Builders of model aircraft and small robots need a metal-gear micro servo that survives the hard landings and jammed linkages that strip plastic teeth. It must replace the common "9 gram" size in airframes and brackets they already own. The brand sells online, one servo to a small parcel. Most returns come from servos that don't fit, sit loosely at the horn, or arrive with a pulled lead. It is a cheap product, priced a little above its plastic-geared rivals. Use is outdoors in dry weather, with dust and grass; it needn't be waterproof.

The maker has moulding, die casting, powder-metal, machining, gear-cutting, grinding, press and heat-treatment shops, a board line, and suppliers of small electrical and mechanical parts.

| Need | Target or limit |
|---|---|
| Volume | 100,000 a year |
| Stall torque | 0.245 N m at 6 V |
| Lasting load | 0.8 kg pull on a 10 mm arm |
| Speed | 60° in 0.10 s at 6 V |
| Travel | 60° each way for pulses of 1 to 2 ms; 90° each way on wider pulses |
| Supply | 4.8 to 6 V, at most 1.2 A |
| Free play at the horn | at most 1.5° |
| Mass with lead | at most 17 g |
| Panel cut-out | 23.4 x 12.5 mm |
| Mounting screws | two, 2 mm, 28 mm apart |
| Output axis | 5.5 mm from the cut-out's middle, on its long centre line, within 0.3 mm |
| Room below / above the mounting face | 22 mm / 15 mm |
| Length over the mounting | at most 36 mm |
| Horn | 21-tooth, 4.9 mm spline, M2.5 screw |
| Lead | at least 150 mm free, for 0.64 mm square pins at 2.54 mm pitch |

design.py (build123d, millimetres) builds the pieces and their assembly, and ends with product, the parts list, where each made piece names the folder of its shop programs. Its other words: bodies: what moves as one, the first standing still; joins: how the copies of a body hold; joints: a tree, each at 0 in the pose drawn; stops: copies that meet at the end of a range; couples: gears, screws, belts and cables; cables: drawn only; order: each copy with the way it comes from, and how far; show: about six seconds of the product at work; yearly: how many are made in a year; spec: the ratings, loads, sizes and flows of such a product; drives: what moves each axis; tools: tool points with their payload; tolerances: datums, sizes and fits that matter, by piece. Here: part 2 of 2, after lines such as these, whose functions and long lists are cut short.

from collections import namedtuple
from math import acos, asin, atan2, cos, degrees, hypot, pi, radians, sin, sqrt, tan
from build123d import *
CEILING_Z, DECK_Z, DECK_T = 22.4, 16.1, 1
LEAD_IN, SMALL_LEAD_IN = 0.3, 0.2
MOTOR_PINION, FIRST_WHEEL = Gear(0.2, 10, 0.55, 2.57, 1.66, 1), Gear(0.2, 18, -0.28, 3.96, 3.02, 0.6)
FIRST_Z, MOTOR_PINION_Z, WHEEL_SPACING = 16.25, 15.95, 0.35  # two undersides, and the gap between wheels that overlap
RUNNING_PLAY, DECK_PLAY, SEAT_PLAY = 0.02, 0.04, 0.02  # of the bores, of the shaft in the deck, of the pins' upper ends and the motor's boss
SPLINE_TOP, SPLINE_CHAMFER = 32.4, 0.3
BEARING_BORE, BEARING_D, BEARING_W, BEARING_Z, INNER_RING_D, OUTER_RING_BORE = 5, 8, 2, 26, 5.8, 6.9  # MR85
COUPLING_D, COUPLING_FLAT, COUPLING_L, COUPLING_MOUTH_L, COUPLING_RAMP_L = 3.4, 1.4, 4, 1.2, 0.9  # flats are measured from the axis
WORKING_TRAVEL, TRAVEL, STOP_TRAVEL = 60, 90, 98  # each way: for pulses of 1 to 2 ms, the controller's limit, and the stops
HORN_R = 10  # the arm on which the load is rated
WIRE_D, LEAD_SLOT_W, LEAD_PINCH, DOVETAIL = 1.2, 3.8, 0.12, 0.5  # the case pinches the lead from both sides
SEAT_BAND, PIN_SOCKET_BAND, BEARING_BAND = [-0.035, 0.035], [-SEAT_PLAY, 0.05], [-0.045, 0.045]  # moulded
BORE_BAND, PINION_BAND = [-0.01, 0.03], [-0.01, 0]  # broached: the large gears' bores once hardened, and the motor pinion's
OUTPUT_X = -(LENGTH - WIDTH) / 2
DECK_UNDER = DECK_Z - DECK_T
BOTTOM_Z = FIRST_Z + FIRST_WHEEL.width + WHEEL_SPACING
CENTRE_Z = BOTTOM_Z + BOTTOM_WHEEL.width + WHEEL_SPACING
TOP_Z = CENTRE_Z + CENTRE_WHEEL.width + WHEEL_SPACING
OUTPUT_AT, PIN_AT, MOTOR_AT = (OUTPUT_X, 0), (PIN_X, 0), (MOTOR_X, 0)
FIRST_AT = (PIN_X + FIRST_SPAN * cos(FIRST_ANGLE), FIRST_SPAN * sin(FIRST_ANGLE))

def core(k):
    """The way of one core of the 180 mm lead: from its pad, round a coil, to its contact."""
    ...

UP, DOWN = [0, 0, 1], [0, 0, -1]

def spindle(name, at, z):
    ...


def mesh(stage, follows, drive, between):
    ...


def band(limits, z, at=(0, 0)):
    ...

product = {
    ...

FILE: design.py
    "tolerances": {
        "Middle case": {"features": [band(SEAT_BAND, BOTTOM_Z, OUTPUT_AT), band(SEAT_BAND, DECK_Z, PIN_AT), band(SEAT_BAND, DECK_Z - DECK_T / 2, FIRST_AT)]},
        "Top case": {"features": [band(BEARING_BAND, BEARING_Z + BEARING_W / 2, OUTPUT_AT), band(PIN_SOCKET_BAND, BEARING_Z + BEARING_W / 2, PIN_AT)]},
        **{gear: {"features": [band(BORE_BAND, 2 * LEAD_IN)]} for gear in ("Bottom gear", "Centre gear", "Top gear")},
        "Motor pinion": {"features": [band(PINION_BAND, MOTOR_PINION.width / 2)]},
        "Output gear": {"features": [band(SEAT_BAND, COUPLING_L / 2)]},
        "Coupling": {"features": [band(SEAT_BAND, COUPLING_MOUTH_L - LEAD_IN), band(SEAT_BAND, COUPLING_L / 2, ((RUNNING_PLAY - COUPLING_D) / 2, 0))]},
    },
    "bodies": {
        "case": ["Middle case-1"],
        "output": ["Output gear-1", "Coupling-1", "Bearing inner-1", "Potentiometer rotor-1"],  # the journal slides 0.15 endwise in the ring
        "top gear": ["Top gear-1"],
        "centre gear": ["Centre gear-1"],
        "bottom gear": ["Bottom gear-1"],
        "first gear": ["First gear-1"],
        "rotor": ["Motor rotor-1", "Motor pinion-1"],
    },
    "joins": [
        ["Motor pinion-1", "Motor rotor-1", "press"],
        ["Coupling-1", "Output gear-1", "press"],
        ["Coupling-1", "Potentiometer rotor-1", "press"],
        ["Gear pin-1", "Middle case-1", "press"],
        ["First pin-1", "Middle case-1", "press"],
        ["Potentiometer body-1", "Middle case-1", "press"],  # and shut in between the deck and the cover's posts
        ["Bearing outer-1", "Top case-1", "press"],  # trapped between the seat's shoulder and the output's hub
        ["Motor can-1", "Middle case-1", "press"],
        ["Motor cap-1", "Board-1", "solder"],
        ["Potentiometer body-1", "Board-1", "solder"],
        ["Label-1", "Top case-1", "glue"],
    ],
    "joints": [
        {**spindle("output", OUTPUT_AT, BEARING_Z), "range": [-TRAVEL, TRAVEL]},
        spindle("top gear", PIN_AT, TOP_Z),
        spindle("centre gear", OUTPUT_AT, CENTRE_Z),  # it runs on the potentiometer's shaft; its angle is counted from the case
        spindle("bottom gear", PIN_AT, BOTTOM_Z),
        spindle("first gear", FIRST_AT, FIRST_Z),
        spindle("rotor", MOTOR_AT, DECK_UNDER),
    ],
    "stops": [{"joint": "output", "at": at, "between": ["Output gear-1", "Top case-1"]} for at in (-STOP_TRAVEL, STOP_TRAVEL)],
    "couples": [
        mesh(4, "top gear", "output", ["Top gear-1", "Output gear-1"]),
        mesh(3, "centre gear", "top gear", ["Centre gear-1", "Top gear-1"]),
        mesh(2, "bottom gear", "centre gear", ["Bottom gear-1", "Centre gear-1"]),
        mesh(1, "first gear", "bottom gear", ["First gear-1", "Bottom gear-1"]),
        mesh(0, "rotor", "first gear", ["Motor pinion-1", "First gear-1"]),
    ],
    "drives": [{"joint": "output", "by": ["Motor can-1", "Motor rotor-1"], "rated": 0.08, "peak": 0.245, "speed": 600, "brake": False}],
    "tools": [{"on": "Output gear-1", "at": [OUTPUT_X + HORN_R, 0, SPLINE_TOP], "payload_kg": 0.8}],  # the lasting pull on the user's horn, given as a weight
    # Supply: 4.8 to 6 V, 1 A at stall, from the receiver through the red and the black core to J1; it feeds the bridge and the regulator.
    # 3.3 V, 5 mA, from regulator U2: controller U1, the low sides' gates and the potentiometer.
    # Motor: its tabs are soldered into the board, on the MOSFET bridge Q1 to Q4 (5 A). Q5 and Q6 shift the high sides' gates to the supply's level.
    # Potentiometer: its legs likewise, the wiper to U1's ADC; if the wiper opens, R2 pulls it out of range and U1 stops the motor.
    # Command: pulses of 1 to 2 ms through the white core and R1 to U1's comparator; R7 holds an undriven line low. There is no brake or stop button: the host cuts the supply.
    # U1 closes the loop, trims the centre, keeps the target 8 degrees short of the stops and cuts a lasting stall; that program is left out
    "cables": [{"d": WIRE_D, "finish": f"{colour} plastic", "through": core(k)} for k, colour in ((-1, "black"), (0, "red"), (1, "white"))],
    "order": [
        {"group": "output", "steps": [{"put": ["Output gear-1"]}, {"put": ["Coupling-1"], "from": DOWN, "travel": 6}]},
        {"group": "motor", "steps": [{"put": ["Motor can-1", "Motor cap-1", "Motor rotor-1"]}, {"put": ["Motor pinion-1"], "from": UP, "travel": 3}]},
        {"group": "top", "steps": [{"put": ["Top case-1"]}, {"put": ["Bearing outer-1", "Bearing inner-1"], "from": DOWN, "travel": 12}]},
        {"put": ["Middle case-1"]},
        {"put": ["Potentiometer body-1", "Potentiometer rotor-1"], "from": DOWN, "travel": 26},
        {"put": ["@motor"], "from": DOWN, "travel": 18},
        {"put": ["Board-1"], "from": DOWN, "travel": 4},  # soldered only now, in the open, with motor and potentiometer in their seats
        {"put": ["Bottom cover-1"], "from": DOWN, "travel": 12},  # from here on it stands on the cover, whose posts back the potentiometer
        {"put": ["Gear pin-1", "First pin-1"], "from": UP, "travel": 5},
        {"put": ["First gear-1"], "from": UP, "travel": 12},
        {"put": ["Bottom gear-1"], "from": UP, "travel": 12},
        {"put": ["Centre gear-1"], "from": UP, "travel": 12},
        {"put": ["Top gear-1"], "from": UP, "travel": 12},
        {"put": ["@output"], "from": UP, "travel": 12},
        {"put": ["@top"], "from": UP, "travel": 18},
        {"put": [f"Case screw-{n}" for n in (1, 2, 3, 4)], "from": DOWN, "travel": 24},
        {"put": ["Label-1"], "from": UP, "travel": 10},
        {"put": ["Plug housing-1", "Plug contact-1", "Plug contact-2", "Plug contact-3"], "from": UP, "travel": 10},  # it comes on the lead, which is soldered into the board
    ],
    "show": [{"move": {"output": WORKING_TRAVEL}, "seconds": 1}, {"move": {"output": -WORKING_TRAVEL}, "seconds": 1.4}, {"move": {"output": TRAVEL}, "seconds": 1.4},
             {"move": {"output": -TRAVEL}, "seconds": 1.4}, {"move": {"output": 0}, "seconds": 0.8}],
    "spec": {"grams": 14.7, "volts": 6, "watts": 6, "loads": [{"joint": "output", "newton_metres": 0.29}]},
}
